We build tending and packing cells round small collaborative arms, and customers keep asking for one gripper that handles nearly everything on the bench. I want an electric two-finger parallel gripper: 153 mm stroke (to the nearest millimetre), 120 N at the pads at any width, 6 kg held by friction and 10 kg when the part is cradled. Full stroke in 1.5 s or less. It must keep hold of the part when power fails. If a hand gets caught in the finger mechanism it has to let go, even if the software has hung.

It bolts to an ISO 9409-1-50-4-M6 flange and lives on the arm's tool supply: 24 V, 14.4 W, RS-485, through an eight-pin M8 plug. Keep it under 1.5 kg, 310 mm from flange to fingertips and 95 mm wide when shut, because it reaches into bins. IP54, and no wires outside. Operators must swap it by hand without tools, and a flat knock mustn't release it. Setters need to aim it from straight ahead to square with the wrist, either way, in steps no coarser than 45°.

We'll make about 1,200 a year. It's a premium product, so reliability comes before the last bit of cost. We have our own CNC lathes and mills and a small assembly room. Outside we can get casting, forging, sheet metal, gears, springs, plastic and rubber moulding, printing, heat treatment, anodising and circuit boards.

# The design

**What the brief asks of the mechanism**

- Friction grip: 6 kg weighs 59 N. Two pads at 120 N need a friction coefficient of 59 / 240 = 0.25 at rest, so the pads are rubber.
- Cradled load: 10 kg is 98 N. With the tool axis level it bends every joint back to the wrist.
- The mechanism, not the motor, must hold the part without power.

**1. Fingers that fold**

Jaws on a straight slide would each travel 76 mm. Their rail would be at least 153 mm long, and the limit is 95 mm when shut. Parallelogram fingers fold in: the widest piece is then the bracket, at 82 mm.

The links are 80 mm long and swing from 0.4° to 74° from the tool axis. Stroke is 2 × 80 × (sin 74° − sin 0.4°) = 152.7 mm. The price is that the pads travel on arcs and move 58 mm along the tool axis over the full stroke, which the arm's program must follow.

The two pivots of a finger are 27 mm apart, on a line 30° from the tool axis. The links then lie 13.7 mm apart when shut and 26 mm when open. A line square to the axis would leave 27 × cos 74° = 7.4 mm when open. The pad's centre is 48.4 mm below the outer pin, so the inner link carries 120 × 48.4 / 13.7 = 424 N at worst.

**2. A screw that holds without power**

Each outer link needs 120 N × 80 mm = 9.6 N m when shut. One nut pulls both 15 mm levers through short drive links, so the fingers move together. A worm between two wheels would also work, but needs hobbed wheels and two matched meshes. The nut needs bores and threads.

A ball screw would need about a third of the torque, but it runs back under load and so needs a brake. A Tr 8 x 1.5 thread has a lead angle of 3.8° and locks itself while friction stays above about 0.064.

| Grip axis, shut (the worst place) | Needed | Available |
|---|---|---|
| Nut force: (120 + 3.3 N of spring) × 160 / 14.8 / 0.9 | 1,480 N | 1,830 N briefly when cold, 1,220 N continuous |
| Screw torque at 29% thread efficiency | 1.2 N m | 0.105 × 18 × 0.8 = 1.5 N m |
| Coupling and gearhead | 1.5 N m | 2 N m |

The motor therefore clamps in a burst, and the thread holds. The motor is a flat 32 mm brushless type with an 18:1 planetary head. Together they are 42 mm long and stand in the neck between the tilt pivots, where they add no length.

The grip pulls the screw down. Its two angular-contact bearings rest on a 2 mm ledge in the drive block: 1,830 N / (π × 17 × 2) = 17 MPa in shear. A hardened plate clamps them from above. Screw is 17-4PH, nut is phosphor bronze, and the nut has keys 12 mm tall that run in both covers, because a load on one finger tries to tip it.

**3. Pivots and play**

All finger pins are hardened. The drive links have steel-backed PTFE bushes, since 915 N on 4 × 5 mm is 46 MPa. At 120 N of grip the outer roots see about 1,180 N on 6 × 20 mm, or 10 MPa, which suits flanged polymer bushes. A torsion spring in each inner root presses the finger open, so thread and pins stay on their gripping side.

**4. Aiming the gripper**

Ten kilograms at the pads, 213 mm from the tilt axis, make 20.9 N m; the gripper's own weight adds about 1. A friction clamp at 17.5 mm radius would need some 8,400 N at a coefficient of 0.15. Since steps are allowed, four M4 screws go through the bracket's cheeks into rings of twelve threads. Each carries 22 / (4 × 0.0175) = 314 N, about 41 MPa. Steps are 30°, over ±90°. Two keeper screws hold the axles while the others are out.

**5. Coming off the arm**

The tool half hooks over a 4 mm rod and swings shut onto a sprung latch. A flat catch needs clearance to snap home: 0.1 mm there would let the fingertips rock 0.6 mm. So the latch climbs a 6° wedge, which takes up wear and locks itself while friction on its two faces exceeds about 0.05. Rod and latch are 44 mm apart, and 98 N × 249 mm loads either with about 560 N. Pressed squarely, the latch lets go after 4.6 mm, when the middle of the button is 1.1 mm below the rim.

**6. Wires, width and trapped hands**

Supply and RS-485 run from the M8 socket over sealed spring contacts, then as a 2.2 mm harness through one hollow tilt axle. A magnet in one outer link's hub and a 14-bit sensor read the width without homing.

A ribbon switch lies under a soft bar on each inner link. Pressed, shorted or unplugged, it turns the bridge to opening through hardware. Its 1.4 mm lead arches freely between a guide in the body and a clamp on the link; I estimate a least bend radius of 14.6 mm against 10.5 mm wanted, still to be tested.

**How the pieces are made**

- Frame, covers, bracket and drive block: 6061, milled. At 1,200 a year casting dies are hard to justify, and bores and faces need machining anyway. Pockets get cutter radii.
- Links, carriers, trunnions and changer halves: 7075, milled or turned, anodised.
- Latch, catch and drive links: 420, hardened for sliding or pin pressure.
- Shields and root guards: PC-ABS, injection moulded; the shields' sides and the guards' ribs are drafted 0.6°.
- Pads, switch bars, lead seal and harness grommet: moulded rubber. Gaskets: die-cut.
- Lead guide and clamps: PA12, sintered; the clamps' ramps are undercuts.
- Bought: gearmotor, coupling, bearings, bushes, pins, sensor, switches, connectors and screws.

**Order of assembly**

1. Press four pivot pins into the front cover, lay it face down, and add gasket and frame.
2. Build screw, bearings, coupling, gearmotor and nut on the drive block. Fit it from behind.
3. Build the fingers aside. Wind the nut up 9 mm, drop each finger over its pins, wind down and fit the shoulder screws.
4. Add sensor, lead guide, seal, controller and trunnions; close the back cover.
5. Slide on the bracket, then fit the tool half and the arm half.

For service, tilt the body 90° to the front and take off the back cover. With the power off, a 2.5 mm key in the stop screw winds the fingers open.

**Check against the brief**

| Target | Verdict |
|---|---|
| 153 mm stroke, to the nearest mm | Met on nominal sizes only: 152.7 mm against 152.5 mm. At the open end 0.1 mm of nut travel changes the stroke by 0.3 mm, so each unit's open position must be set to a gauge |
| 120 N at any width | Met by calculation: 149 N when shut, the worst place, and 140 N there with the winding 60 °C warmer; thread friction to be tested |
| 6 kg by friction | Met at rest from a friction of 0.25; oily parts and fast moves to be tested |
| 10 kg cradled | To be tested; with the load on one finger I estimate 190 MPa in the screw's relief |
| 1.5 s | To be tested: 17.8 mm of nut travel at 15 mm/s is 1.2 s, plus starting and stopping |
| 24 V, 14.4 W | Met at 120 N and standstill: about 4² × 0.53 ohm = 8.5 W, plus 0.3 W of logic. The 5 A peak takes 13.2 W cold and would take too much once the winding is some 20 °C warmer. So the controller works out the draw from voltage and current, and cuts the current to hold the bridge at 14 W. With the winding 60 °C warmer that leaves √(14 W / 0.63 ohm) = 4.7 A, and 120 N takes about 4 A; moving, to be tested |
| 1.5 kg | Met: 1.31 kg |
| 310 mm long, 95 mm shut | Met: 281.5 mm, and 82 mm without the arm's plug |
| Flange, M8, RS-485, no outside wires | Met on the gripper: four M6 screws on a 50 mm circle, an eight-pin socket, and wires within bracket, axle, body and links. The arm's own lead plugs in from the side; a plug must be chosen that ends within 95 − 41 = 54 mm of the tool axis |
| Aiming | Met: ±90° in 30° steps. The covers lie 21 mm from the tilt axis and the bracket's underside 22 mm. At 21 mm the two would just touch at ±90°, and tolerances of 0.1 mm on the cover and 0.2 mm each on frame and bracket, 0.5 mm in all, could keep the screws from lining up |
| Holds without power | Met against running back: the thread needs a friction of 0.064, and greased steel on bronze has about 0.1. Vibration, and the grip lost as the rubber pads relax, to be tested |
| Frees a trapped hand | Missed in part: the switches feel only what lies between the two inner links, and shields and guards narrow the other gaps. Each gap that still admits a finger must be closed, or get a switch on the same hardware circuit if opening widens it (between shield and body it narrows); which ones has to be worked out over the whole stroke, and it may cost width or more leads. The release itself is to be tested. It also needs power: an emergency stop takes the 24 V away, and the thread then holds the hand until someone brings the key. Either the stop circuit must keep the opening drive fed, or a release by hand must be added |
| Swap without tools | To be tested |
| Safe from a flat knock | Met: release takes 4.6 mm. A square knock presses the button 3.5 mm in, and a flat face about 8° off square presses its corner 3.9 mm in; with a button 1 mm longer that would be 4.9 mm. The price is that a thumb must push it 1.1 mm below the rim, to be tried with gloves |
| IP54 | To be tested |
| Reliability | Not shown: nut, bushes and switch leads need an endurance run, which must also set the regreasing interval |
| Cost | Not costed |

Trade-offs I accept:

- Full force and full speed are not available together.
- Grip force is set by motor current, so thread friction matters and each unit is calibrated.
- A shut pad pushed inward with more than about 3.3 N shows the joints' play.
- The thread has no wiper and needs regreasing through the finger window.
- The changer's cup is open to splashes; only its live parts are sealed.

Tests still open, besides those in the table:

- The controller's short 5 A motor tracks still need a heat test.
- The stop washer at the open end still needs a full-force test.

Two open points, which the model below does not solve yet and which hold up its release:

- Unguarded finger gaps: someone could be hurt.
- A hand trapped during an emergency stop stays trapped.

design.py (build123d, millimetres) builds the pieces and their assembly, and ends with product, the parts list, where each made piece names the folder of its shop programs. Its other words: bodies: what moves as one, the first standing still; joins: how the copies of a body hold; joints: a tree, each at 0 in the pose drawn; stops: copies that meet at the end of a range; loops: pins that close a linkage; couples: gears, screws, belts and cables; springs: their two ends; cables: drawn only; order: each copy with the way it comes from, and how far; show: about six seconds of the product at work; stands: false if it is held, hung or bolted down; mounted: what a wall, door or bench holds; comes_out: pulls right out; part_of: the larger machine; carries: the load of its use; yearly: how many are made in a year; spec: the ratings, loads, sizes and flows of such a product; turn: leaves its place by turning; aside: pushed off its place meanwhile; drives: what moves each axis; tools: tool points with their payload; unit: two parts of one bought reducer or screw. Part 1 of 3:

FILE: design.py
"""Electric two-finger parallel gripper, 153 mm stroke and 120 N, on a tilting bracket with a quick changer.

The gripper's own axes: Z up along the tool axis, X the way the fingers open, Y through the body, the button at -Y.
"""
from math import asin, cos, degrees, hypot, radians, sin, sqrt, tan
from typing import NamedTuple

from build123d import *


YEARLY = 1200
PITCH = {2: 0.4, 2.5: 0.45, 3: 0.5, 4: 0.7}
LEAD_IN = 0.3
DRILL_POINT = 140
PRESS, SLIP, RUNNING = -0.02, 0.02, 0.03  # under- and oversize reamers for m6 pins
UP, DOWN, RIGHT, LEFT, BACK, FRONT = (0, 0, 1), (0, 0, -1), (1, 0, 0), (-1, 0, 0), (0, 1, 0), (0, -1, 0)
STANDING, HANGING = (Align.CENTER, Align.CENTER, Align.MIN), (Align.CENTER, Align.CENTER, Align.MAX)
SIDES = (1, -1)


class Holes(NamedTuple):
    """Like holes in one face. kind: drill, flat (flat-bottomed), ream or tap; out points out of the face."""
    kind: str
    d: float
    depth: float
    out: tuple
    at: list
    through: bool = False
    sink: float = 0
    pitch: float = 0

    @property
    def lead(self):
        return self.pitch or PITCH[self.d]

    @property
    def core_depth(self):
        return self.depth + 2 * self.lead


def polar(radius, angle):
    return radius * cos(radians(angle)), radius * sin(radians(angle))


# Changer and bracket, from the coupling face
CHANGER_D, CHANGER_H, CHANGER_EDGE = 71, 16, 2
FLANGE_D, FLANGE_Z, BOLT_CIRCLE = 63, 13.6, 50  # ISO 9409-1-50-4-M6
RELIEF_H, RELIEF_LAND_R, RELIEF_R = 0.2, 7, 5.2  # the flange bears round its bolts only
CUP_D, CUP_H, CUP_LOW, CUP_END = 62.6, 8.6, 5.3, 23.3
BOSS_D, BOSS_H, BOSS_END, BOSS_RELIEF = 62, 5, 21, 1.3
ROD_D, ROD_L, ROD_Y, ROD_Z = 4, 36, 26.7, 5
HOOK_W, HOOK_H, HOOK_ROOT, HOOK_END, HOOK_EDGE = 22, 11, 17, 28.5, 1.8
HOOK_MOUTH, HOOK_LIP, HOOK_PLAY, HOOK_ROOM_H = 4.1, 0.35, 0.3, 11.6
SWING, SWING_Y = 14, 25.5
LOCATOR_D, LOCATOR_L, LOCATOR_X, LOCATOR_Y, LOCATOR_BOSS_R = 4, 8, 25, -12, 3.8
NOTCH_X, NOTCH_FLAT, NOTCH_W, NOTCH_Z = 20, 29.2, 16.6, 1
SOCKET_Z, SOCKET_X, SOCKET_BOSS_X = 7.5, 31, 24.5  # M8 socket to IEC 61076-2-104
SOCKET_L, CHANNEL_W, CHANNEL_Z = 10, 9, 12
CONTACT_X, CONTACT_D, CONTACT_T, CONTACT_EARS, CONTACT_EAR_W, CONTACT_PITCH, CONTACT_PLUG = -18.5, 11, 3.4, 8, 6, 2.54, 11
FACE_SEAL_BORE, FACE_SEAL_CORD, FACE_SEAL_W, FACE_SEAL_H = 6, 1.5, 2, 1
PLUG_D, PLUG_H, PLUG_NOSE, PLUG_OUTLET = 8, 4, 5, 6.5
BLUE_T = 2
PILOT_D, PILOT_H = 20, 2.5
BUTTON_W, BUTTON_H, BUTTON_END, BUTTON_ROOT, BUTTON_EDGE, BUTTON_TRAVEL = 14, 7.2, -39, -32.3, 0.8, 5  # a flat knock presses it 3.9 mm in at most
CATCH_W, CATCH_POST, CATCH_THROAT, CATCH_END, CATCH_Z, CATCH_LEAD = 8, -25.5, -21.7, -15, 0.2, 35
CATCH_FOOT_Y, CATCH_FOOT_W, CATCH_SCREW_X = -23, 8, 8.5
WEDGE, WEDGE_Z, TAKE_UP = 6, 2.1, 0.7  # the wedge locks itself, and the latch can slide on to take up wear
LATCH_CATCH = 4.6  # the latch lets go only once the button is sunk below the rim
LATCH_PLAY, LATCH_TAIL, LATCH_END, LATCH_WINDOW = 0.1, -3, HOOK_ROOT - BUTTON_TRAVEL, CATCH_W + 0.6
RAMP, RAMP_W, RAMP_TOP, RAMP_BACK, RAMP_ROOM = 34, 5, 10, -13, 4
SPRING_D, SPRING_WIRE, SPRING_COILS, SPRING_FREE, SPRING_FITTED = 5.2, 0.7, 14, 23.5, 19
LATCH_PLATE_T, LATCH_PLATE_W, LATCH_PLATE_FRONT = 2, 26.4, -18.7
TILT_Z = -36
BASE_Z, BASE_R, BASE_EDGE = -14, 39, 1.5  # 1 mm clear of the covers at 90 degrees; tolerances take up to 0.5
RECESS_Z, RECESS_W, RECESS_R = -7, 43, 12
CHEEK_IN, CHEEK_OUT, CHEEK_R, CHEEK_EDGE = 35, 41, 23, 1.5
RUN_OUT_R = 3
RUN_OUT_PATH = BASE_R - BASE_EDGE + RUN_OUT_R
RUN_OUT_ANGLE = degrees(asin((CHEEK_R + RUN_OUT_R) / RUN_OUT_PATH))
SHOULDER_R = hypot(CHANGER_D / 2, TILT_Z + BLUE_T)
PLUG_WINDOW = (-33, -22.5)
GROOVE_R, GROOVE_X, GROOVE_TOP = 2, 37.4, -9.3
INDEX_R, INDEX_STEP = 17.5, 30
CHEEK_PLAY, AXLE_D, AXLE_L, SLOT_DEPTH = 0.08, 12, 2, 3
KEEPER_X, KEEPER_Z, KEEPER_TIP, KEEPER_L = 37.3, -7.4, -1, 12
TRUNNION_BORE, TRUNNION_R = 8, 10.3
SPIGOT_D, SPIGOT_L, SEAL_GROOVE_D, SEAL_GROOVE_W, SEAL_Z, SEAL_CORD = 12, 4.5, 10.4, 1.4, -2.3, 1

# Body, from the tilt axis
BODY_T, FRAME_T, COVER_EDGE = 42, 33, 4
COVER_T = (BODY_T - FRAME_T) / 2
NECK_W, BODY_TOP, TOP_R, WAIST_R = 60, 23, 14, 22
NOSE_W, NOSE_R, NOSE_Z = 81, 29, -87
WINDOW_Z, WINDOW_W, WINDOW_STEP_W = -81.5, 26.2, 30
ROOM_W, ROOM_TOP, FLOOR_Z, ROOM_R, NUT_WAY = 48, 20, -60, 3.2, 33
THROAT_W, THROAT_FROM, THROAT_TO = 43, -13.5, -8.5  # thicker walls keep the trunnion screws' holes blind
WEB_T, WEB_TOP = 6, -36
PEG_D, PEG_H, LUG_R = 6.5, 4.5, 4.4
PEGS = [(s * x, z) for x, z in ((21, 10.5), (25.5, -65)) for s in SIDES]
GASKET_W, GASKET_T, GASKET_INSET, GASKET_END, GASKET_R, GASKET_GROOVE_W, GASKET_GROOVE_H = 3, 1, 1, -61.2, 6, 4.4, 0.8
COVER_POCKET, KEY_W, KEY_END = 2.5, 8, 18.5
SENSOR_Y, LEDGE_W = 9.5, 42.4

# Fingers; angles are from the tool axis
LINK, LINK_W, FORK_W = 80, 25, 15.1
SHORT_X, SHORT_Z = polar(27, 60)
OUTER_X, OUTER_Z = 24, -85
INNER_X, INNER_Z = OUTER_X - SHORT_X, OUTER_Z - SHORT_Z
POSE, SHUT, OPEN = 54, 0.4, 74
HUB_R, OUTER_EYE, INNER_EYE, INNER_T, BLEND_R, LINK_EDGE = 7.5, 5, 4.5, 6, 5.2, 0.5
TAPER = 3.3
OUTER_TIP = polar(LINK, TAPER)
OUTER_FORK, INNER_FORK, FORK_R = 72.7, 68, 2.1
STRIP_W, STRIP_T, STRIP_FROM, STRIP_TO, STRIP_R = 14, 1.2, 21, 74, 0.8
HOLLOW_W, HOLLOW_Y, HOLLOW_FROM, HOLLOW_TO = 10, 3, 17.5, 62
GUARD_R, GUARD_T, GUARD_END = 14.7, 1.4, 112
RIB_T, RIB_Z, RIB_END = 0.8, 4, -3.5
LEVER, LEVER_W, LEVER_EYE, LEVER_LEVEL = 15, 15, 4.5, 18  # the lever lies level at that finger angle
LEVER_ANGLE = 270 - LEVER_LEVEL + TAPER
LEVER_TIP = polar(LEVER, LEVER_ANGLE)
DRIVE_LINK, DRIVE_LINK_T, DRIVE_EYE, DRIVE_BUSH_D, CLEVIS_W, CLEVIS_ROOT = 12, 5, 4, 5.5, 5.4, 8.2
PIN_D, ROOT_PIN_D, DRIVE_PIN_D, BASE_PIN_L, TIP_PIN_L, DRIVE_PIN_L, SHOULDER_L = 5, 6, 4, 35, 24, 14, 12
BUSH_D, ROOT_BUSH_D, BUSH_FLANGE_T = 6, 7, 0.5
MAGNET_D, MAGNET_BORE, MAGNET_H, MAGNET_SUNK = 13, 9, 5, 0.2
COIL_D, COIL_WIRE, COIL_PITCH, COIL_TURNS, COIL_Z, COIL_FREE = 12, 1.4, 1.45, 8, 6.9, 70
ROOT_FORK, ROOT_FORK_W, ARBOR_D, ARBOR_BORE, COLLAR_D, COLLAR_W = 8.5, 16, 9.4, 6.1, 10.4, 1.8
ANCHOR_END, ANCHOR_W, ANCHOR_TOP = 14, 4.4, 8
LEG_ANGLE = degrees(asin((COIL_D + COLLAR_D + COIL_WIRE) / (4 * INNER_X)))
LEG_L = 2 * INNER_X * cos(radians(LEG_ANGLE)) + 1.5
COIL_SWEEP = 360 * COIL_TURNS + LEG_ANGLE + 90 - POSE
ANCHOR_Z = COIL_Z - COIL_PITCH * COIL_SWEEP / 360
BAR_X, BAR_L, BAR_W, BAR_H, BAR_SUNK, BAR_R = 34, 46, 21, 4, 1, 3
SWITCH_L, SWITCH_W, SWITCH_H, SWITCH_GAP = 40, 15, 2, 0.3
SHIELD_W, SHIELD_ROOM, SHIELD_T, SHIELD_FORK, SHIELD_FLOOR_END, SHIELD_WALL_X, DRAFT = 29.2, 25.6, 1.5, 65, 72.5, 80.7, 0.6
SHIELD_GATE = 41.5  # the gate's stub, over a hole in the link
SHIELD_LOWER = [(19.5, 8), (22, 3), (75.5, 3), (78, 4.7), (80.5, 5), (82.5, 7)]
SHIELD_UPPER = [(82, 15), (70, 22.7), (24.5, 24.3), (21.5, 21)]
CARRIER_W, BLADE_IN, BLADE_OUT, BLADE_TOP, BLADE_Y = 14, -5.5, 2, -10, (-19, -31)
PAD_W, PAD_FACE, PAD_BACK, PAD_TOP, PAD_R = 25, -11, 1.5, -6.5, 6
INSERT_T, INSERT_W, INSERT_TOP = 3, 19, -9.5

# Drive, from the tilt axis
MOTOR_D, MOTOR_L, GEARHEAD_L, GEARHEAD_Z, GEARHEAD_PILOT, GEARHEAD_CIRCLE, GEAR_RATIO = 32, 18, 24, -22.5, 20, 26, 18
MOTOR_PLATE_T = 3
BLOCK_TOP = GEARHEAD_Z - MOTOR_PLATE_T
BLOCK_W, BLOCK_T, BLOCK_GAP, BULKHEAD_T, FOOT_Z = 47.8, 21, 29, 4, -64
BULKHEAD_Y = FRAME_T / 2 - GASKET_GROOVE_H
BEARING_BORE, BEARING_D, BEARING_W, BEARING_TOP = 6, 17, 6, -50
SEAT_TOP = BEARING_TOP - 0.6  # even the narrowest matched pair stands proud, so its plate always clamps it
SHOULDER_Z = BEARING_TOP - 2 * BEARING_W
BEARING_PLATE_T = 2.5
COUPLING_D, COUPLING_L, COUPLING_Z, HUB_L = 14, 22, -35.8, 7
SCREW_D, SCREW_LEAD, SCREW_L, SCREW_RELIEF_D, SCREW_COLLAR, SCREW_RELIEF = 8, 1.5, 34.4, 6.2, 1.5, 3  # Tr 8 x 1.5 to ISO 2904
STUB_D, STUB_FROM, STUB_TO, STUB_FLAT, LOCK_PITCH = 5, 15.1, 22, 2, 0.75
NUT_X, NUT_TAIL, NUT_STEM, NUT_CLEVIS = 11, 8, 11, 5.3
KEY_H = NUT_TAIL + DRIVE_EYE  # keys as tall as the nut keep it upright when one finger bears more than the other
BUFFER_BORE, BUFFER_T, BUFFER_SQUEEZE, STOP_D, STOP_BORE, STOP_HOLE, STOP_T = 6, 2, 0.3, 13, 10.6, 3.2, 2.5
MOTOR_Z, SCREW_END = GEARHEAD_Z + GEARHEAD_L, SHOULDER_Z - SCREW_L
BUFFER_SEAT = BUFFER_T + 0.2 - SCREW_L
BOARD_Y, BOARD_T, BOARD_W, BOARD_FOOT, BOARD_NECK, BOARD_TOP, BOARD_GAP = 11.5, 1.6, 47, -50, -30, -14, 23
LEAD_Y, SENSOR_LEAD_X, SWITCH_LEAD_X, HALL_LEAD_X, WING_X = 14.4, 14, 6.5, 9, 17.5
LEAD_NOTCH_W, LEAD_NOTCH_H, COMB_T, COMB_SQUEEZE, COMB_H, COMB_ENDS = 2.2, 2.3, 2, 0.6, 3.6, (-9.5, 17)
HARNESS_D, LEAD_D, GROMMET_L = 2.2, 1.4, 11
GUIDE_T, GUIDE_TOP, GUIDE_STEP, GUIDE_END, GUIDE_NECK, GUIDE_SIDE = 1, -64.5, -78.5, -102, 10.6, 16

# Each switch lead arches freely from the guide's mouth in the body to the clamp's mouth in the shield
LEAD_WAY, LEAD_BEND, LEAD_PINCH, PINCH_R, MOUTH_R = 1.6, 6, 1.1, 0.6, 0.5
GUIDE_BEND, GUIDE_AIM, GUIDE_RIBS = -95, 55, (-88, -93)
CLAMP_X, CLAMP_TURN, CLAMP_AIM, CLAMP_RUN = 57.5, 5.5, 25, 2
CLAMP_RAMP_W, CLAMP_RAMP_END, CLAMP_WEB_FROM, CLAMP_WEB_TO, CLAMP_WEB_T = 18, 54, 46, 53, 1
CLAMP_W, CLAMP_T, CLAMP_H, CLAMP_END, CLAMP_END_H, CLAMP_EDGE, CLAMP_WELL = SHIELD_ROOM - 0.2, 2, 4.2, 61.5, 2.3, 0.6, 5.4
ARCH_X, ARCH_Y, ARCH_Z = 23.5, 19, 11
SHIELD_FLOOR = INNER_T / 2 + SHIELD_T
CLAMP_LEAD_Y = SHIELD_FLOOR + LEAD_D / 2

# Holes
ARM_BOLTS = Holes("drill", 6.3, FLANGE_Z - CUP_H, DOWN, [(*polar(BOLT_CIRCLE / 2, 45 + 90 * k), CUP_H) for k in range(4)], True)
ARM_DOWEL = Holes("ream", 6, 4 - RELIEF_H, UP, [(0, -BOLT_CIRCLE / 2, FLANGE_Z - RELIEF_H)])
# The catch's threads run out through the flange face, where the arm covers them
ARM_CATCH = Holes("tap", 3, FLANGE_Z - CUP_H, DOWN, [(s * CATCH_SCREW_X, CATCH_FOOT_Y, CUP_H) for s in SIDES], True)
ARM_CONTACTS = Holes("tap", 2, 3.2, DOWN, [(CONTACT_X, s * CONTACT_EARS, CUP_H) for s in SIDES])
ARM_LOCATORS = Holes("ream", LOCATOR_D + PRESS, 6, DOWN, [(s * LOCATOR_X, LOCATOR_Y, CUP_LOW) for s in SIDES])
ARM_ROD = Holes("ream", ROD_D + PRESS, 43, RIGHT, [(26, ROD_Y, ROD_Z)])
ARM_SOCKET_WELL = Holes("flat", 10, CHANGER_D / 2 - SOCKET_X, RIGHT, [(CHANGER_D / 2, 0, SOCKET_Z)])
ARM_SOCKET = Holes("ream", 8, SOCKET_X - SOCKET_BOSS_X + 1, RIGHT, [(SOCKET_X, 0, SOCKET_Z)], True)
CATCH_SCREWS = Holes("drill", 3.2, CUP_H - CUP_LOW, DOWN, [(x, y, CUP_LOW) for x, y, _ in ARM_CATCH.at], True, 6.8)
TOOL_WELLS = Holes("flat", 8, 2.2, UP, [(s * 18, t * 16, BOSS_H) for s in SIDES for t in SIDES])
TOOL_SCREWS = Holes("drill", 4.5, BOSS_H + BLUE_T, UP, TOOL_WELLS.at, True)
TOOL_DOWEL = Holes("ream", 3 + PRESS, BOSS_H + BLUE_T, UP, [(14, 6, BOSS_H)], True)
TOOL_LOCATORS = Holes("ream", LOCATOR_D + RUNNING, BOSS_H + BLUE_T, UP, [(x, y, BOSS_H) for x, y, _ in ARM_LOCATORS.at], True)
TOOL_PLATE_TAPS = Holes("tap", 2.5, 5, UP, [(s * 9.8, y, BOSS_H) for s in SIDES for y in (-14, -7.3)])
TOOL_CONTACTS = Holes("tap", 2, BOSS_H - CONTACT_T + BLUE_T, UP, [(CONTACT_X, s * CONTACT_EARS, BOSS_H - CONTACT_T) for s in SIDES], True)
TOOL_PLUG = Holes("drill", PLUG_D, TOOL_CONTACTS.depth, UP, [(CONTACT_X, 0, BOSS_H - CONTACT_T)], True)
TOOL_SEAT = Holes("ream", ROD_D + RUNNING, HOOK_W + 1, RIGHT, [(HOOK_W / 2 + 1, ROD_Y, ROD_Z)], True)
LATCH_SPRINGS = Holes("flat", SPRING_D + 0.2, SPRING_FITTED - BUTTON_TRAVEL, BACK, [(s * 3.1, LATCH_END, (BUTTON_H + LATCH_PLAY) / 2) for s in SIDES])
BRACKET_TAPS = Holes("tap", 4, -BLUE_T - RECESS_Z, UP, [(x, y, -BLUE_T) for x, y, _ in TOOL_WELLS.at], True)
BRACKET_DOWEL = Holes("ream", 3 + SLIP, -BLUE_T - RECESS_Z, UP, [(x, y, -BLUE_T) for x, y, _ in TOOL_DOWEL.at], True)
BRACKET_PILOT = Holes("ream", PILOT_D, -BLUE_T - RECESS_Z, UP, [(0, 0, -BLUE_T)], True)
INDEX = [polar(INDEX_R, INDEX_STEP * (k + 0.5)) for k in range(360 // INDEX_STEP)]
CHEEK_SCREWS = [Holes("drill", 4.1, CHEEK_OUT - CHEEK_IN, (s, 0, 0), [(s * CHEEK_OUT, y, TILT_Z + z) for y, z in (INDEX[0], INDEX[5])], True, 9.2) for s in SIDES]
KEEPER_WELLS = Holes("flat", 3.2, 15, BACK, [(s * KEEPER_X, CHEEK_R, TILT_Z + KEEPER_Z) for s in SIDES])
KEEPER_TAPS = Holes("tap", 3, 10, BACK, [(x, y - KEEPER_WELLS.depth, z) for x, y, z in KEEPER_WELLS.at])
TRUNNION_H = CHEEK_IN - NECK_W / 2 - CHEEK_PLAY
TRUNNION_INDEX = Holes("tap", 4, TRUNNION_H, UP, [(*p, TRUNNION_H) for p in INDEX], True)
TRUNNION_SCREWS = Holes("drill", 3.4, TRUNNION_H, UP, [(*polar(TRUNNION_R, 45 + 90 * k), TRUNNION_H) for k in range(4)], True, 7)
TRUNNION_DOWELS = Holes("ream", 3 + SLIP, TRUNNION_H, UP, [(s * TRUNNION_R, 0, TRUNNION_H) for s in SIDES], True)
WALL = (NECK_W - ROOM_W) / 2
FRAME_BORES = [Holes("ream", SPIGOT_D, 2 * WALL, (s, 0, 0), [(s * NECK_W / 2, 0, 0)], True) for s in SIDES]
FRAME_TAPS = [Holes("tap", 3, 6.2, (s, 0, 0), [(s * NECK_W / 2, y, z) for y, z, _ in TRUNNION_SCREWS.at]) for s in SIDES]
FRAME_DOWELS = [Holes("ream", 3 + PRESS, 4, (s, 0, 0), [(s * NECK_W / 2, y, z) for y, z, _ in TRUNNION_DOWELS.at]) for s in SIDES]
FRAME_PEGS = [Holes("ream", PEG_D, PEG_H + 0.7, (0, s, 0), [(x, s * FRAME_T / 2, z) for x, z in PEGS]) for s in SIDES]
FRAME_SCREWS = Holes("drill", 3.4, FRAME_T, BACK, FRAME_PEGS[0].at, True)
WEB_TAPS = Holes("tap", 4, WEB_T, BACK, [(s * 19, -BLOCK_T / 2, -51) for s in SIDES], True)
WEB_DOWELS = Holes("ream", 4 + PRESS, WEB_T, BACK, [(s * 19.8, -BLOCK_T / 2, -41) for s in SIDES], True)
SENSOR_TAPS, GUIDE_TAPS = (Holes("tap", 2, 5, BACK, [(s * 18.8, SENSOR_Y, z) for z in (-64, -68.4)]) for s in SIDES)
NOSE_H = (FRAME_T - WINDOW_W) / 2
FRONT_PIVOTS, BACK_PIVOTS = ([Holes("ream", d + fit, depth, DOWN, [(s * x, z, -NOSE_H) for s in SIDES])
                              for d, x, z in ((ROOT_PIN_D, OUTER_X, OUTER_Z), (PIN_D, INNER_X, INNER_Z))] for fit, depth in ((PRESS, 4.5), (SLIP, 5)))
COVER_NOSE_TAPS = Holes("tap", 2.5, COVER_T + NOSE_H, UP, [(s * 10, -96.5, COVER_T) for s in SIDES], True, 3.4)
COVER_END_TAP = Holes("tap", 2.5, 5, FRONT, [(0, NOSE_Z - NOSE_R, -1.2)])
COVER_TAPS = Holes("tap", 3, 6.2, DOWN, [(x, z, -PEG_H) for x, z in PEGS])
COVER_WELLS = Holes("flat", 6.2, 2.6, UP, [(x, z, COVER_T) for x, z in PEGS])
COVER_SCREWS = Holes("drill", 3.4, COVER_T + PEG_H, UP, COVER_WELLS.at, True)
BLOCK_SEAT = Holes("ream", BEARING_D, SEAT_TOP - SHOULDER_Z, UP, [(0, 0, SEAT_TOP)])
BLOCK_BORE = Holes("drill", 14, SHOULDER_Z - FOOT_Z, UP, [(0, 0, SHOULDER_Z)], True)
BLOCK_PLATE_TAPS = Holes("tap", 3, 6.5, UP, [(s * 10.5, t * 6, SEAT_TOP) for s in SIDES for t in SIDES])
BLOCK_MOTOR_TAPS = Holes("tap", 3, 6, UP, [(s * 20, -5, BLOCK_TOP) for s in SIDES])
BLOCK_MOTOR_DOWELS = Holes("ream", 3 + PRESS, 5, UP, [(s * 20, 5, BLOCK_TOP) for s in SIDES])
BLOCK_WELLS = Holes("flat", 7.5, 6.5, BACK, [(x, -y, z) for x, y, z in WEB_TAPS.at])
BLOCK_SCREWS = Holes("drill", 4.5, BLOCK_T, BACK, BLOCK_WELLS.at, True)
BLOCK_DOWELS = Holes("ream", 4 + SLIP, 5.5, FRONT, WEB_DOWELS.at)
BLOCK_BOARD_TAPS = Holes("tap", 2.5, 5, BACK, [(s * 20, BOARD_Y, -40) for s in SIDES])
PLATE_PILOT = Holes("ream", GEARHEAD_PILOT, MOTOR_PLATE_T, DOWN, [(0, 0, 0)], True)
PLATE_GEARHEAD = Holes("drill", 3.4, MOTOR_PLATE_T, DOWN, [(*polar(GEARHEAD_CIRCLE / 2, 45 + 90 * k), 0) for k in range(4)], True)
PLATE_SCREWS = Holes("drill", 3.4, MOTOR_PLATE_T, DOWN, [(x, y, 0) for x, y, _ in BLOCK_MOTOR_TAPS.at], True)
PLATE_DOWELS = Holes("ream", 3 + SLIP, MOTOR_PLATE_T, DOWN, [(x, y, 0) for x, y, _ in BLOCK_MOTOR_DOWELS.at], True)
SCREW_END_TAP = Holes("tap", 3, 6.5, DOWN, [(0, 0, -SCREW_L)])
NUT_THREAD = Holes("tap", SCREW_D, DRIVE_EYE + NUT_TAIL, UP, [(0, 0, DRIVE_EYE)], True, pitch=SCREW_LEAD)
NUT_PINS = Holes("ream", DRIVE_PIN_D + SLIP, SHOULDER_L, BACK, [(s * NUT_X, LEVER_W / 2, 0) for s in SIDES])
NUT_TAPS = Holes("tap", 3, LEVER_W - SHOULDER_L, BACK, [(x, y - SHOULDER_L, z) for x, y, z in NUT_PINS.at], True)
OUTER_ROOT = Holes("ream", ROOT_BUSH_D, LINK_W, DOWN, [(0, 0, -LINK_W / 2)], True)
OUTER_END = Holes("ream", BUSH_D, LINK_W, DOWN, [(*OUTER_TIP, -LINK_W / 2)], True)
OUTER_LEVER = Holes("ream", DRIVE_PIN_D + PRESS, LEVER_W, DOWN, [(*LEVER_TIP, -LEVER_W / 2)], True)
OUTER_GUARD_TAP = Holes("tap", 2.5, 5.8, BACK, [(26, HOLLOW_Y, 0)], True)
INNER_BORES = Holes("ream", BUSH_D, LINK_W, UP, [(x, 0, LINK_W / 2) for x in (0, LINK)], True)
INNER_TAPS = Holes("tap", 2.5, INNER_T - BAR_SUNK, FRONT, [(x, BAR_SUNK - INNER_T / 2, 0) for x in (31, 52)], True)
INNER_WIRE = Holes("drill", 5, INNER_T - BAR_SUNK, FRONT, [(16.5, BAR_SUNK - INNER_T / 2, 0)], True)
INNER_GATE_ROOM = Holes("drill", INNER_WIRE.d, INNER_WIRE.depth, FRONT, [(SHIELD_GATE, BAR_SUNK - INNER_T / 2, 0)], True)
INNER_ANCHOR = Holes("drill", COIL_WIRE + 0.1, ANCHOR_END - ROOT_FORK, LEFT, [(ROOT_FORK, COIL_D / 2, ANCHOR_Z)], True)
CARRIER_PIVOTS = [(0, 0), (SHORT_X, SHORT_Z)]
CARRIER_PINS = [Holes("ream", PIN_D + fit, CARRIER_W, UP, [(*p, CARRIER_W / 2)], True) for p, fit in zip(CARRIER_PIVOTS, (SLIP, PRESS))]
CARRIER_SCREWS = Holes("drill", 2.9, BLADE_OUT - BLADE_IN, RIGHT, [(BLADE_OUT, y, 0) for y in BLADE_Y], True, 5.8)
CARRIER_CROSS = Holes("drill", 2.5, CARRIER_W, UP, [((BLADE_IN + BLADE_OUT) / 2, BLADE_TOP - 1, CARRIER_W / 2)], True)
CARRIER_SET_TAP = Holes("tap", 2.5, 4.2, LEFT, [(BLADE_IN, 0, 0)], True)
INSERT_TAPS = Holes("tap", 2.5, INSERT_T, UP, [(0, y, INSERT_T) for y in BLADE_Y], True)


def seat(point, out):
    return Plane(point, z_dir=out).location


def seats(holes, lift=0):
    """The places of screws or pins in these holes, lifted along the axis."""
    return [seat(p, holes.out) * Pos(0, 0, lift) for p in holes.at]


def sunk_seats(holes, d):
    """The places of countersunk screws of that size, down on their cones."""
    return seats(holes, 1.12 * d - holes.sink / 2)


def drill(*groups):
    """Cuts the holes into the part that is being built."""
    for holes in groups:
        r, mouth = holes.d / 2, holes.sink / 2 or (holes.d / 2 + LEAD_IN) * (holes.kind == "ream")
        with Locations(*seats(holes)):
            Cylinder(r, holes.depth, align=HANGING, mode=Mode.SUBTRACT)
            if mouth:
                Cone(r / 2, mouth, mouth - r / 2, align=HANGING, mode=Mode.SUBTRACT)
            if holes.kind == "tap" and not holes.through:
                core = r - holes.lead / 2
                Cylinder(core, holes.core_depth, align=HANGING, mode=Mode.SUBTRACT)
                with Locations((0, 0, -holes.core_depth)):
                    Cone(0, core, core / tan(radians(DRILL_POINT / 2)), align=HANGING, mode=Mode.SUBTRACT)


def span(x0, x1, y0, y1, radius=0, mode=Mode.ADD):
    """A rectangle between two x and two y, in the sketch that is being built."""
    with Locations(((x0 + x1) / 2, (y0 + y1) / 2)):
        if radius:
            RectangleRounded(abs(x1 - x0), abs(y1 - y0), radius, mode=mode)
        else:
            Rectangle(abs(x1 - x0), abs(y1 - y0), mode=mode)


def band(width, y0, y1, radius=0, mode=Mode.ADD):
    span(-width / 2, width / 2, y0, y1, radius, mode)


def figure(points, mode=Mode.ADD):
    """A polygon through the points, in either sense."""
    area = sum(a[0] * b[1] - a[1] * b[0] for a, b in zip(points, [*points[1:], points[0]]))
    Polygon(*(points if area > 0 else points[::-1]), align=None, mode=mode)


def corners(sketch, inside=True):
    """The sharp inside (or outside) corners of a sketch that is being built."""
    found = []
    for face in sketch.faces():
        for vertex in face.vertices():
            at = Vector(vertex)
            ways = [e % 0 if (e @ 0 - at).length < 1e-5 else -(e % 1) for e in face.edges() if not e.is_closed and min((e @ t - at).length for t in (0, 1)) < 1e-5]
            if len(ways) == 2 and (ways[0] + ways[1]).length > 0.02 and face.is_inside(at + (ways[0] + ways[1]).normalized() * 0.05) != inside:
                found.append(vertex)
    return found


def turned(profile):
    """The half section (radius, z) of a round piece."""
    with BuildSketch(Plane.XZ) as section:
        figure(profile)
    return section.sketch


# Quick changer

ARM_PROFILE = [(0, 0), (CHANGER_D / 2 - LEAD_IN, 0), (CHANGER_D / 2, LEAD_IN), (CHANGER_D / 2, CHANGER_H - CHANGER_EDGE), (CHANGER_D / 2 - CHANGER_EDGE, CHANGER_H),
               (FLANGE_D / 2 + 0.5, CHANGER_H), (FLANGE_D / 2, CHANGER_H - 0.5), (FLANGE_D / 2, FLANGE_Z), (0, FLANGE_Z)]


def make_arm_changer():
    with BuildPart() as changer:
        revolve(turned(ARM_PROFILE), Axis.Z)
        with BuildSketch(Plane.XY.offset(FLANGE_Z)) as relief:
            Circle(FLANGE_D / 2 - 0.2)
            with Locations(*[p[:2] for p in ARM_BOLTS.at]):
                Circle(RELIEF_LAND_R, mode=Mode.SUBTRACT)
            fillet(corners(relief, inside=False), RELIEF_R)
        extrude(amount=-RELIEF_H, mode=Mode.SUBTRACT)
        with BuildSketch():
            Circle(CUP_D / 2)
            band(CHANGER_D, CUP_END, CHANGER_D, mode=Mode.SUBTRACT)
            span(SOCKET_BOSS_X, CHANGER_D, -6, 6, mode=Mode.SUBTRACT)
            fillet([v for v in vertices() if hypot(v.X, v.Y) > CUP_D / 2 - 0.1], 3.2)
        extrude(amount=CUP_H, mode=Mode.SUBTRACT)
        # Two ledges carry the locating pins
        with BuildSketch(Plane.XY.offset(CUP_LOW)):
            Circle(CUP_D / 2 + 1)
            with BuildSketch(mode=Mode.SUBTRACT) as room:
                Circle(CUP_D / 2)
                with Locations(*[p[:2] for p in ARM_LOCATORS.at]):
                    Circle(LOCATOR_BOSS_R, mode=Mode.SUBTRACT)
                span(SOCKET_BOSS_X, CHANGER_D, LOCATOR_Y - 1.5, 0, mode=Mode.SUBTRACT)
                fillet([v for v in corners(room, inside=False) if v.Y < -1], 3.2)
        extrude(amount=CUP_H - CUP_LOW)
        with BuildSketch():
            band(HOOK_W + 2 * HOOK_PLAY, HOOK_ROOT - 6, HOOK_END + 2.5, 3.2)
        extrude(amount=HOOK_ROOM_H, mode=Mode.SUBTRACT)
        # A channel for the socket's back, its lead and its plug, with a branch for the latch's ramp
        with BuildSketch(Plane.XY.offset(CUP_H)):
            span(CONTACT_X - CONTACT_D / 2, SOCKET_BOSS_X, -CHANNEL_W / 2, CHANNEL_W / 2, 1.6)
            band(CHANNEL_W, LATCH_PLATE_FRONT, 0, 3.2)
        extrude(amount=CHANNEL_Z - CUP_H, mode=Mode.SUBTRACT)
        with BuildSketch():
            Circle(CUP_D / 2)
            band(CHANGER_D, -12, 12, mode=Mode.INTERSECT)
        extrude(amount=NOTCH_Z + 0.5, mode=Mode.SUBTRACT)
        with BuildSketch():
            band(BUTTON_W + 0.6, BUTTON_END, CATCH_POST)
        extrude(amount=BUTTON_H + 0.3, mode=Mode.SUBTRACT)
        # The slope behind the rod lets the tool half swing open
        with BuildSketch(Plane.YZ):
            figure([(SWING_Y, 0), (SWING_Y + 12, 0), (SWING_Y + 12, 12 * tan(radians(SWING)))])
        extrude(amount=CHANGER_D / 2, both=True, mode=Mode.SUBTRACT)
        drill(ARM_BOLTS, ARM_DOWEL, ARM_CATCH, ARM_CONTACTS, ARM_LOCATORS, ARM_ROD, ARM_SOCKET_WELL, ARM_SOCKET)
    return changer.part


def contact_outline(play=0):
    with BuildSketch() as outline:
        Circle(CONTACT_D / 2 + play)
        SlotCenterToCenter(2 * CONTACT_EARS, CONTACT_EAR_W + 2 * play, rotation=90)
    return outline.sketch


PILOT_R, PILOT_END = PILOT_D / 2 - 0.02, -BLUE_T - PILOT_H
TOOL_PROFILE = [(0, 0), (CHANGER_D / 2, 0), (CHANGER_D / 2, -BLUE_T), (PILOT_R, -BLUE_T), (PILOT_R, PILOT_END + 0.5), (PILOT_R - 0.5, PILOT_END), (0, PILOT_END)]


def make_tool_changer():
    with BuildPart() as changer:
        revolve(turned(TOOL_PROFILE), Axis.Z)
        with BuildSketch() as boss:
            Circle(BOSS_D / 2)
            with Locations((0, -BOSS_RELIEF)):
                Circle(BOSS_D / 2, mode=Mode.INTERSECT)
            band(CHANGER_D, BOSS_END, CHANGER_D, mode=Mode.SUBTRACT)
            band(HOOK_W, HOOK_ROOT, HOOK_END, 2)
            fillet(corners(boss), 1.6)
        extrude(amount=BOSS_H)
        with BuildSketch():
            band(HOOK_W, HOOK_ROOT, HOOK_END, 2)
        extrude(amount=HOOK_H)
        chamfer(changer.edges().group_by(Axis.Z)[-1], HOOK_EDGE)
        # The mouth lies lower than the rod's seat, so the unlatched tool hangs on until it is lifted
        with BuildSketch(Plane.YZ):
            with Locations((ROD_Y + 3, ROD_Z - HOOK_LIP)):
                SlotCenterToCenter(6, HOOK_MOUTH)
        extrude(amount=HOOK_W, both=True, mode=Mode.SUBTRACT)
        with BuildSketch(Plane.XY.offset(NOTCH_Z)):
            span(NOTCH_X, CHANGER_D, -NOTCH_W / 2, NOTCH_W / 2, 3.2)
            span(NOTCH_FLAT, CHANGER_D, -NOTCH_W, NOTCH_W)
        extrude(amount=BOSS_H, mode=Mode.SUBTRACT)
        extrude(Pos(CONTACT_X, 0, BOSS_H) * contact_outline(0.2), -CONTACT_T, mode=Mode.SUBTRACT)
        with BuildSketch():
            band(BUTTON_W + 2 * LATCH_PLAY, BUTTON_END, HOOK_ROOT, 1.5)
        extrude(amount=BOSS_H, mode=Mode.SUBTRACT)
        drill(TOOL_WELLS, TOOL_SCREWS, TOOL_DOWEL, TOOL_LOCATORS, TOOL_PLATE_TAPS, TOOL_CONTACTS, TOOL_PLUG, TOOL_SEAT)
    return changer.part


def wedge_point(y):
    """(y, z) on the face where latch and catch bear on each other."""
    return y, WEDGE_Z + (CATCH_END - y) * tan(radians(WEDGE))


LATCH_NOSE = wedge_point(CATCH_END - LATCH_CATCH)
WEDGE_PLANE = Plane((0, *LATCH_NOSE), RIGHT, (0, *polar(1, 90 - WEDGE)))
RAMP_PLANE = Plane((0, LATCH_NOSE[0], LATCH_NOSE[1] + LEAD_IN), RIGHT, (0, *polar(1, 90 - RAMP)))
WEDGE_L = LATCH_CATCH + TAKE_UP + 0.3


def make_latch():
    """The release button. The catch pushes it in by its ramp; then its nose slides up the catch's wedge and draws the halves together."""
    with BuildPart() as latch:
        with BuildSketch(Plane.XY.offset(LATCH_PLAY)):
            band(BUTTON_W, BUTTON_END, LATCH_END, 2)
        extrude(amount=BUTTON_H - LATCH_PLAY)
        with BuildSketch(Plane.XY.offset(BOSS_H)):
            band(2 * BUTTON_W, BUTTON_ROOT, LATCH_TAIL)
        extrude(amount=BUTTON_H, mode=Mode.SUBTRACT)
        chamfer([e for e in latch.edges().group_by(Axis.Z)[-1] if e.center().Y < CATCH_POST], BUTTON_EDGE)
        with BuildSketch(Plane.XY.offset(BOSS_H)):
            band(RAMP_W, LATCH_NOSE[0], RAMP_BACK)
        extrude(amount=RAMP_TOP - BOSS_H)
        with BuildSketch():
            band(LATCH_WINDOW, CATCH_POST - BUTTON_TRAVEL - 0.5, LATCH_NOSE[0], 1.6)
        extrude(amount=BOSS_H, mode=Mode.SUBTRACT)
        with BuildSketch(RAMP_PLANE):
            band(LATCH_WINDOW, -RAMP_ROOM, 0, 1.6)
        extrude(amount=RAMP_TOP, both=True, mode=Mode.SUBTRACT)
        with BuildSketch(WEDGE_PLANE):
            band(LATCH_WINDOW, -RAMP_ROOM, WEDGE_L, 1.6)
        extrude(amount=-BOSS_H, mode=Mode.SUBTRACT)
        drill(LATCH_SPRINGS)
    return latch.part


def make_latch_plate():
    """Holds the latch down; its rear edge stops the latch when the tool is off."""
    with BuildPart() as plate:
        with BuildSketch():
            band(LATCH_PLATE_W, LATCH_PLATE_FRONT, LATCH_TAIL - TAKE_UP, 2)
            with Locations(*[p[:2] for p in ARM_BOLTS.at]):
                Circle(5.6, mode=Mode.SUBTRACT)
            band(LATCH_WINDOW, CATCH_POST, CATCH_END + 0.6, 1.6, mode=Mode.SUBTRACT)
            band(RAMP_W + 0.8, CATCH_POST, RAMP_BACK + BUTTON_TRAVEL + 0.4, 0.5, mode=Mode.SUBTRACT)
            with Locations(*[p[:2] for p in TOOL_PLATE_TAPS.at]):
                Circle(1.35, mode=Mode.SUBTRACT)
        extrude(amount=LATCH_PLATE_T)
    return plate.part


def make_catch():
    """A foot, and a post whose tongue reaches under the latch's nose."""
    with BuildPart() as catch:
        with BuildSketch(Plane.YZ) as side:
            heel = CATCH_END - (WEDGE_Z - 0.2 - CATCH_Z) * tan(radians(CATCH_LEAD))
            back = CATCH_FOOT_Y + CATCH_FOOT_W / 2
            figure([(CATCH_POST, CATCH_Z), (heel, CATCH_Z), (CATCH_END, WEDGE_Z - 0.2), wedge_point(CATCH_END), wedge_point(CATCH_THROAT),
                    (CATCH_THROAT, CUP_LOW), (back, CUP_LOW), (back, CUP_H), (CATCH_POST, CUP_H)])
            fillet(corners(side), 1.25)
        extrude(amount=CATCH_W / 2, both=True)
        with BuildSketch():
            band(CATCH_W, CATCH_POST, CATCH_END, 1.6)
        extrude(amount=CUP_H, mode=Mode.INTERSECT)
        with BuildSketch(Plane.XY.offset(CUP_LOW)):
            with Locations((0, CATCH_FOOT_Y)):
                SlotCenterToCenter(2 * CATCH_SCREW_X, CATCH_FOOT_W)
        extrude(amount=CUP_H - CUP_LOW)
        drill(CATCH_SCREWS)
    return catch.part


def make_latch_spring():
    return tube(SPRING_D, SPRING_D - 2 * SPRING_WIRE, SPRING_FITTED)


# Tilt joint

def make_bracket():
    with BuildPart() as bracket:
        with BuildSketch(Plane.YZ):
            band(2 * CHEEK_R, TILT_Z, 0)
            with Locations((0, TILT_Z)):
                Circle(CHEEK_R)
        extrude(amount=CHEEK_OUT, both=True)
        chamfer([e for e in bracket.edges() if abs(e.center().X) > CHEEK_IN and e.center().Z < -1], CHEEK_EDGE)
        with Locations((0, 0, TILT_Z)):
            Sphere(SHOULDER_R, rotation=(0, 0, 90), mode=Mode.INTERSECT)
        split(bisect_by=Plane.XY.offset(-BLUE_T), keep=Keep.BOTTOM)
        revolve(turned([(0, -BLUE_T), (CHANGER_D / 2, -BLUE_T), (BASE_R, BASE_Z + BASE_EDGE), (BASE_R, BASE_Z), (0, BASE_Z)]), Axis.Z)
        # The chamfer under the base runs out beside the cheeks
        for turn in (0, 180):
            with BuildSketch(Plane.XZ.rotated((0, 0, RUN_OUT_ANGLE + turn))):
                figure([(BASE_R - BASE_EDGE, BASE_Z), (RUN_OUT_PATH, BASE_Z), (RUN_OUT_PATH, BASE_Z + RUN_OUT_R)])
            revolve(axis=Axis.Z, revolution_arc=180 - 2 * RUN_OUT_ANGLE, mode=Mode.SUBTRACT)
        with Locations(*[(*polar(RUN_OUT_PATH, s * RUN_OUT_ANGLE + turn), BASE_Z) for s in SIDES for turn in (0, 180)]):
            Cone(RUN_OUT_R - 0.03, 0, RUN_OUT_R, align=STANDING, mode=Mode.SUBTRACT)
        with Locations((0, 0, BASE_Z)):
            Box(2 * CHEEK_IN, CHANGER_D, 2 * CHEEK_R, align=HANGING, mode=Mode.SUBTRACT)
        with BuildSketch(Plane.XY.offset(BASE_Z)):
            RectangleRounded(2 * CHEEK_IN, RECESS_W, RECESS_R)
        extrude(amount=RECESS_Z - BASE_Z, mode=Mode.SUBTRACT)
        # The harness's plug comes up through a window and lies in a seat under the contact block
        with BuildSketch(Plane.XY.offset(-BLUE_T)):
            span(*PLUG_WINDOW, -PLUG_D / 2 - 0.1, PLUG_D / 2 + 0.1, 2)
        extrude(amount=RECESS_Z, mode=Mode.SUBTRACT)
        with BuildSketch(Plane.XY.offset(-BLUE_T)):
            with Locations((CONTACT_X - PLUG_OUTLET / 2, 0)):
                SlotCenterToCenter(PLUG_OUTLET, PLUG_D + 0.2)
        extrude(amount=-PLUG_H, mode=Mode.SUBTRACT)
        # The trunnions' axles slide up a slot in each cheek and seat in its end
        for s in SIDES:
            with BuildPart(mode=Mode.SUBTRACT) as slot:
                with BuildSketch(Plane.YZ.offset(s * (CHEEK_IN + SLOT_DEPTH))):
                    with Locations((0, TILT_Z - CHEEK_R)):
                        SlotCenterToCenter(2 * CHEEK_R, AXLE_D, rotation=90)
                extrude(amount=-s * SLOT_DEPTH)
                fillet(slot.edges().group_by(Axis((0, 0, 0), (s, 0, 0)))[-1], GROOVE_R)
        # The harness's groove runs from the cheek's tip to the base, so the cheek never wipes over it
        with BuildPart(mode=Mode.SUBTRACT) as groove:
            with BuildSketch(Plane.XZ):
                figure([(-GROOVE_X, 2 * TILT_Z), (-GROOVE_X, GROOVE_TOP), (6 - GROOVE_X, GROOVE_TOP - 6), (6 - GROOVE_X, 2 * TILT_Z)])
                offset(amount=GROOVE_R)
            extrude(amount=GROOVE_R, both=True)
            fillet([e for e in groove.edges() if abs(e.center().Y) > 1], GROOVE_R - 0.02)
        drill(BRACKET_TAPS, BRACKET_DOWEL, BRACKET_PILOT, *CHEEK_SCREWS, KEEPER_WELLS, KEEPER_TAPS)
    return bracket.part


SPIGOT_R, AXLE_R, AXLE_END = SPIGOT_D / 2 - 0.02, AXLE_D / 2 - 0.03, TRUNNION_H + AXLE_L
TRUNNION_INNER = [(SPIGOT_R - 0.4, -SPIGOT_L), (SPIGOT_R, 0.4 - SPIGOT_L), (SPIGOT_R, 0), (CHEEK_R - 0.8, 0), (CHEEK_R, 0.8)]
TRUNNION_OUTER = [(AXLE_R - 0.4, AXLE_END), (AXLE_R, AXLE_END - 0.4), (AXLE_R, TRUNNION_H), (CHEEK_R - 0.8, TRUNNION_H), (CHEEK_R, TRUNNION_H - 0.8)]

TRUNNION_WAY = Holes("ream", TRUNNION_BORE, AXLE_END + SPIGOT_L, UP, [(0, 0, AXLE_END)], True, TRUNNION_BORE + 2)


def make_trunnion():
    """Index ring and hollow axle in one. The cheek screws go into two of its twelve threads and lock the tilt."""
    with BuildPart() as trunnion:
        revolve(turned([(0, -SPIGOT_L), *TRUNNION_INNER, *TRUNNION_OUTER[::-1], (0, AXLE_END)]), Axis.Z)
        with BuildSketch(Plane.XZ):
            span(SEAL_GROOVE_D / 2, SPIGOT_D, SEAL_Z - SEAL_GROOVE_W / 2, SEAL_Z + SEAL_GROOVE_W / 2)
        revolve(axis=Axis.Z, mode=Mode.SUBTRACT)
        drill(TRUNNION_WAY, TRUNNION_INDEX, TRUNNION_SCREWS, TRUNNION_DOWELS)
    return trunnion.part


def make_harness_grommet():
    """Lines the second trunnion's bore; its oversize end is squeezed onto the harness."""
    # It is slit along one side with a blade, to go round the harness between its plugs
    with BuildPart() as grommet:
        r, lip = TRUNNION_BORE / 2, HARNESS_D / 2
        revolve(turned([(lip, 0), (r + 0.4, 0), (r + 0.4, 1), (r + 0.1, 2), (r, GROMMET_L), (r - 0.85, GROMMET_L), (r - 0.95, 2), (lip, 1.5)]), Axis.Z)
    return grommet.part


# Body

def body_outline():
    with BuildSketch() as outline:
        band(NECK_W, NOSE_Z, BODY_TOP)
        fillet(outline.vertices().group_by(Axis.Y)[-1], TOP_R)
        with Locations((0, NOSE_Z)):
            SlotOverall(NOSE_W, 2 * NOSE_R)
        fillet(corners(outline), WAIST_R)
    return outline.sketch


def seal_track(inset, width):
    """The ring round the motor room that a gasket follows."""
    with BuildSketch() as track:
        for step, mode in ((inset, Mode.ADD), (inset + width, Mode.SUBTRACT)):
            with BuildSketch(mode=mode) as edge:
                band(NECK_W - 2 * step, GASKET_END + step, BODY_TOP - step)
                fillet(edge.vertices().group_by(Axis.Y)[-1], TOP_R - step)
                fillet(edge.vertices().group_by(Axis.Y)[0], GASKET_R - step)
    return track.sketch


def make_frame():
    with BuildPart() as frame:
        with BuildSketch(Plane.XZ):
            add(body_outline())
            band(2 * NOSE_W, WINDOW_Z, 2 * NOSE_Z, mode=Mode.SUBTRACT)
            with BuildSketch(mode=Mode.SUBTRACT) as room:
                lug_x, lug_z = PEGS[0]
                side = [(ROOM_W / 2, FLOOR_Z), (ROOM_W / 2, THROAT_FROM), (THROAT_W / 2, THROAT_TO), (THROAT_W / 2, lug_z - LUG_R)]
                figure(side + [(-x, z) for x, z in side[::-1]])
                band(2 * (lug_x - LUG_R), 0, ROOM_TOP)
                fillet(corners(room), 1.5)
                fillet(corners(room, inside=False), ROOM_R)
            band(NUT_WAY, FLOOR_Z, NOSE_Z, mode=Mode.SUBTRACT)
            with Locations(*[(s * OUTER_X, OUTER_Z) for s in SIDES]):
                Circle(GUARD_R + 0.3, mode=Mode.SUBTRACT)
        extrude(amount=FRAME_T / 2, both=True)
        with BuildSketch(Plane.XZ.offset(FRAME_T / 2)):
            band(ROOM_W + WALL, FLOOR_Z - ROOM_R, WEB_TOP + ROOM_R)
            band(ROOM_W, WEB_TOP, 0, ROOM_R, mode=Mode.SUBTRACT)
            band(NUT_WAY, FLOOR_Z, NOSE_Z, ROOM_R, mode=Mode.SUBTRACT)
        extrude(amount=-WEB_T)
        with BuildSketch(Plane.XZ.offset(-SENSOR_Y)):
            band(LEDGE_W, -61.5, OUTER_Z, 1.6)
        extrude(amount=-FRAME_T, mode=Mode.SUBTRACT)
        for s in SIDES:
            extrude(Plane.XZ.offset(s * FRAME_T / 2) * seal_track(GASKET_INSET - 0.2, GASKET_GROOVE_W), GASKET_GROOVE_H, both=True, mode=Mode.SUBTRACT)
        drill(*FRAME_BORES, *FRAME_TAPS, *FRAME_DOWELS)
        drill(*FRAME_PEGS, FRAME_SCREWS, WEB_TAPS, WEB_DOWELS, SENSOR_TAPS, GUIDE_TAPS)
    return frame.part


def cover_blank():
    """Both covers before their pin and screw holes: the frame's face is z = 0, and the raised nose carries the finger pivots."""
    with BuildPart() as cover:
        extrude(body_outline(), COVER_T)
        chamfer(cover.edges().group_by(Axis.Z)[-1], COVER_EDGE)
        with BuildSketch() as nose:
            add(body_outline())
            band(2 * NOSE_W, WINDOW_Z - 0.1, 2 * BODY_TOP, mode=Mode.SUBTRACT)
            with Locations(*[(s * OUTER_X, OUTER_Z) for s in SIDES]):
                Circle(HUB_R)
            fillet(corners(nose), 3.2)
        extrude(amount=-NOSE_H)
        # Steps for the shields
        with BuildSketch(Plane.XY.offset(-NOSE_H)) as steps:
            for s in SIDES:
                figure([(s * 34, NOSE_Z), (s * 50, NOSE_Z), (s * 50, -120), (s * 26.5, -120)])
            fillet([v for v in steps.vertices() if abs(v.X) < 40 and v.Y > -100], 3.2)
        extrude(amount=(WINDOW_STEP_W - WINDOW_W) / 2, mode=Mode.SUBTRACT)
        # Room for motor and plugs, and the groove that guides the nut
        with BuildSketch(Plane.XY.offset(COVER_POCKET)):
            band(ROOM_W - 1, -55, 5, 5.5)
            band(KEY_W + 0.1, GASKET_END, -99, 3.2)
        extrude(amount=-COVER_POCKET - NOSE_H, mode=Mode.SUBTRACT)
        with Locations(*PEGS):
            Cylinder(PEG_D / 2 - 0.02, PEG_H, align=HANGING)
        chamfer(cover.edges().group_by(Axis.Z)[0], LEAD_IN)
        drill(COVER_NOSE_TAPS)
    return cover.part


def make_front_cover():
    with BuildPart() as cover:
        add(cover_blank())
        drill(*FRONT_PIVOTS, COVER_TAPS, COVER_END_TAP)
    return cover.part


def make_back_cover():
    with BuildPart() as cover:
        add(cover_blank())
        drill(*BACK_PIVOTS, COVER_WELLS, COVER_SCREWS)
    return cover.part


def make_gasket():
    """Soft nitrile, 40 Shore A, so that the covers keep it squeezed between their screws."""
    with BuildPart() as gasket:
        extrude(seal_track(GASKET_INSET, GASKET_W), GASKET_T)
    return gasket.part


# Drive

LEADS_X = (SENSOR_LEAD_X, SWITCH_LEAD_X, -SWITCH_LEAD_X)


def comb_outline(oversize):
    """The lead seal's pocket in the edge of the drive block's foot."""
    with BuildSketch(Plane.XZ.offset(-BULKHEAD_Y)) as outline:
        with Locations((sum(COMB_ENDS) / 2, FLOOR_Z + BULKHEAD_T / 2)):
            SlotCenterToCenter(COMB_ENDS[1] - COMB_ENDS[0], COMB_T + oversize)
    return outline.sketch


def make_drive_block():
    """Holds screw bearings, motor plate and controller; its foot walls the motor room off from the fingers."""
    with BuildPart() as block:
        with BuildSketch(Plane.XZ.offset(BLOCK_T / 2)) as outline:
            band(BLOCK_W, FLOOR_Z, BLOCK_TOP)
            fillet(outline.vertices().group_by(Axis.Y)[0], ROOM_R + 0.1)
            band(BLOCK_T, FOOT_Z, FLOOR_Z)
            fillet(corners(outline), ROOM_R)
        extrude(amount=-BLOCK_T / 2 - BULKHEAD_Y)
        with BuildSketch(Plane.XZ.offset(-BLOCK_T / 2)):
            band(ROOM_W, FLOOR_Z + BULKHEAD_T, BLOCK_TOP)
            band(ROOM_W, FOOT_Z, FLOOR_Z)
        extrude(amount=-BLOCK_T, mode=Mode.SUBTRACT)
        with Locations(*seats(BLOCK_BOARD_TAPS)):
            Cylinder(2.75, BOARD_Y - BLOCK_T / 2, align=HANGING)
        with Locations((0, 0, SEAT_TOP)):
            Box(BLOCK_GAP, FRAME_T, BLOCK_TOP - SEAT_TOP, align=STANDING, mode=Mode.SUBTRACT)
        with Locations(*[(x, BULKHEAD_Y, FLOOR_Z) for x in LEADS_X]):
            Box(LEAD_NOTCH_W, 2 * LEAD_NOTCH_H, BULKHEAD_T, align=STANDING, mode=Mode.SUBTRACT)
        extrude(comb_outline(0), COMB_H, mode=Mode.SUBTRACT)
        drill(BLOCK_SEAT, BLOCK_BORE, BLOCK_PLATE_TAPS, BLOCK_MOTOR_TAPS, BLOCK_MOTOR_DOWELS, BLOCK_WELLS, BLOCK_SCREWS, BLOCK_DOWELS, BLOCK_BOARD_TAPS)
    return block.part


def make_lead_seal():
    """A rubber comb round the three leads, squeezed in its pocket under the back gasket."""
    # A blade slits it above each hole, so that a lead lifts out with its plug on
    with BuildPart() as seal:
        extrude(comb_outline(COMB_SQUEEZE), COMB_H)
        drill(Holes("drill", LEAD_D, BULKHEAD_T, DOWN, [(x, LEAD_Y, FLOOR_Z) for x in LEADS_X]))
    return seal.part


def lead_mouth(aim, run=0):
    """Where a lead ends that comes down the y axis, bends toward +x by that angle from the origin on, and runs on straight."""
    (x, y), (u, v) = polar(LEAD_BEND, 180 + aim), polar(run, aim - 90)
    return LEAD_BEND + x + u, y + v


def lead_way(length, aim, run=0):
    """The way of that lead, which opens out at a rounded mouth."""
    with BuildSketch() as outline:
        with BuildLine():
            Line((0, length), (0, 0))
            CenterArc((LEAD_BEND, 0), LEAD_BEND, 180, aim)
            Line(lead_mouth(aim), lead_mouth(aim, run + LEAD_WAY))
        trace(line_width=LEAD_WAY)
        with Locations(Location(lead_mouth(aim, run), aim)):
            band(2 * GUIDE_SIDE, -GUIDE_SIDE, 0)
        fillet(corners(outline), MOUTH_R)
    return outline.sketch


def make_lead_guide():
    """Two channels, shut by the back cover, keep the switch leads off nut and levers, pinch them and aim them past the inner pivots. Drawn as the controller is."""
    key, ear = KEY_W / 2 + 0.5, LEDGE_W / 2 - 0.3
    with BuildPart() as guide:
        with BuildSketch() as floor:
            band(2 * GUIDE_NECK, GUIDE_STEP, GUIDE_TOP)
            band(2 * GUIDE_SIDE, GUIDE_END, GUIDE_STEP)
            band(2 * key, SCREW_END, GUIDE_TOP, mode=Mode.SUBTRACT)
        extrude(amount=WINDOW_W / 2 - SENSOR_Y - 0.2)
        with BuildSketch():
            add(floor.sketch)
            band(2 * GUIDE_NECK, WINDOW_Z + 0.5, GUIDE_TOP, mode=Mode.INTERSECT)
        extrude(amount=FRAME_T / 2 - SENSOR_Y - 0.2)
        with BuildSketch(Plane.XY.offset(GUIDE_T)):
            with Locations((SWITCH_LEAD_X, GUIDE_BEND)):
                add(lead_way(GUIDE_TOP - GUIDE_BEND, GUIDE_AIM))
            with Locations(*[(SWITCH_LEAD_X + s * (LEAD_PINCH / 2 + PINCH_R), z) for s in SIDES for z in GUIDE_RIBS]):
                Circle(PINCH_R, mode=Mode.SUBTRACT)
            mirror(about=Plane.YZ)
        extrude(amount=FRAME_T, mode=Mode.SUBTRACT)
        with BuildSketch():
            span(GUIDE_NECK, ear, GUIDE_TOP - 8, GUIDE_TOP)
            span(GUIDE_SIDE, ear, GUIDE_TOP - 8, GUIDE_TOP + 2.7, 1.6)
            with Locations(*[(-x, z) for x, _, z in GUIDE_TAPS.at]):
                Circle(1.1, mode=Mode.SUBTRACT)
        extrude(amount=GUIDE_T)
    return guide.part


def make_motor_plate():
    with BuildPart() as plate:
        with BuildSketch() as outline:
            RectangleRounded(BLOCK_W - 0.8, BLOCK_T, 2)
            Circle(MOTOR_D / 2)
            fillet(corners(outline), 3.2)
        extrude(amount=MOTOR_PLATE_T)
        drill(PLATE_PILOT, PLATE_GEARHEAD, PLATE_SCREWS, PLATE_DOWELS)
    return plate.part


def make_bearing_plate():
    """Hardened, so that it clamps the outer rings without taking a set; its screws get 0.5 N m and thread locker."""
    with BuildPart() as plate:
        with BuildSketch():
            RectangleRounded(BLOCK_GAP - 1, BLOCK_T - 1, 3)
            Circle(7, mode=Mode.SUBTRACT)
            with Locations(*[p[:2] for p in BLOCK_PLATE_TAPS.at]):
                Circle(1.7, mode=Mode.SUBTRACT)
        extrude(amount=BEARING_PLATE_T)
    return plate.part


SCREW_JOURNAL_R, LOCK_FROM = BEARING_BORE / 2, 2 * BEARING_W
SCREW_OUTSIDE = [(STUB_D / 2 - 0.41, STUB_TO), (STUB_D / 2 - 0.01, STUB_TO - 0.4), (STUB_D / 2 - 0.01, STUB_FROM + 0.1), (SCREW_JOURNAL_R, STUB_FROM - 0.4),
                 (SCREW_JOURNAL_R, 0), (SCREW_D / 2, 0), (SCREW_D / 2, BUFFER_SEAT + 1), (BUFFER_BORE / 2, BUFFER_SEAT), (BUFFER_BORE / 2, -SCREW_L)]
SCREW_RELIEFS = [(5, LOCK_FROM - 1.5, LOCK_FROM), (SCREW_RELIEF_D, -SCREW_COLLAR - SCREW_RELIEF, -SCREW_COLLAR)]


def make_lead_screw():
    """A trapezoidal thread, which locks itself; z = 0 is the shoulder under the bearings."""
    # Its bar is bought aged to H1150, about 30 HRC, and is turned as it comes
    with BuildPart() as screw:
        revolve(turned([(0, STUB_TO), *SCREW_OUTSIDE, (0, -SCREW_L)]), Axis.Z)
        with BuildSketch(Plane.XZ):
            for d, z0, z1 in SCREW_RELIEFS:
                span(d / 2, SCREW_D, z0, z1)
        revolve(axis=Axis.Z, mode=Mode.SUBTRACT)
        with BuildSketch(Plane.XY.offset(STUB_FROM + 1)):
            band(STUB_D, STUB_FLAT, STUB_D)
        extrude(amount=HUB_L, mode=Mode.SUBTRACT)
        drill(SCREW_END_TAP)
    return screw.part
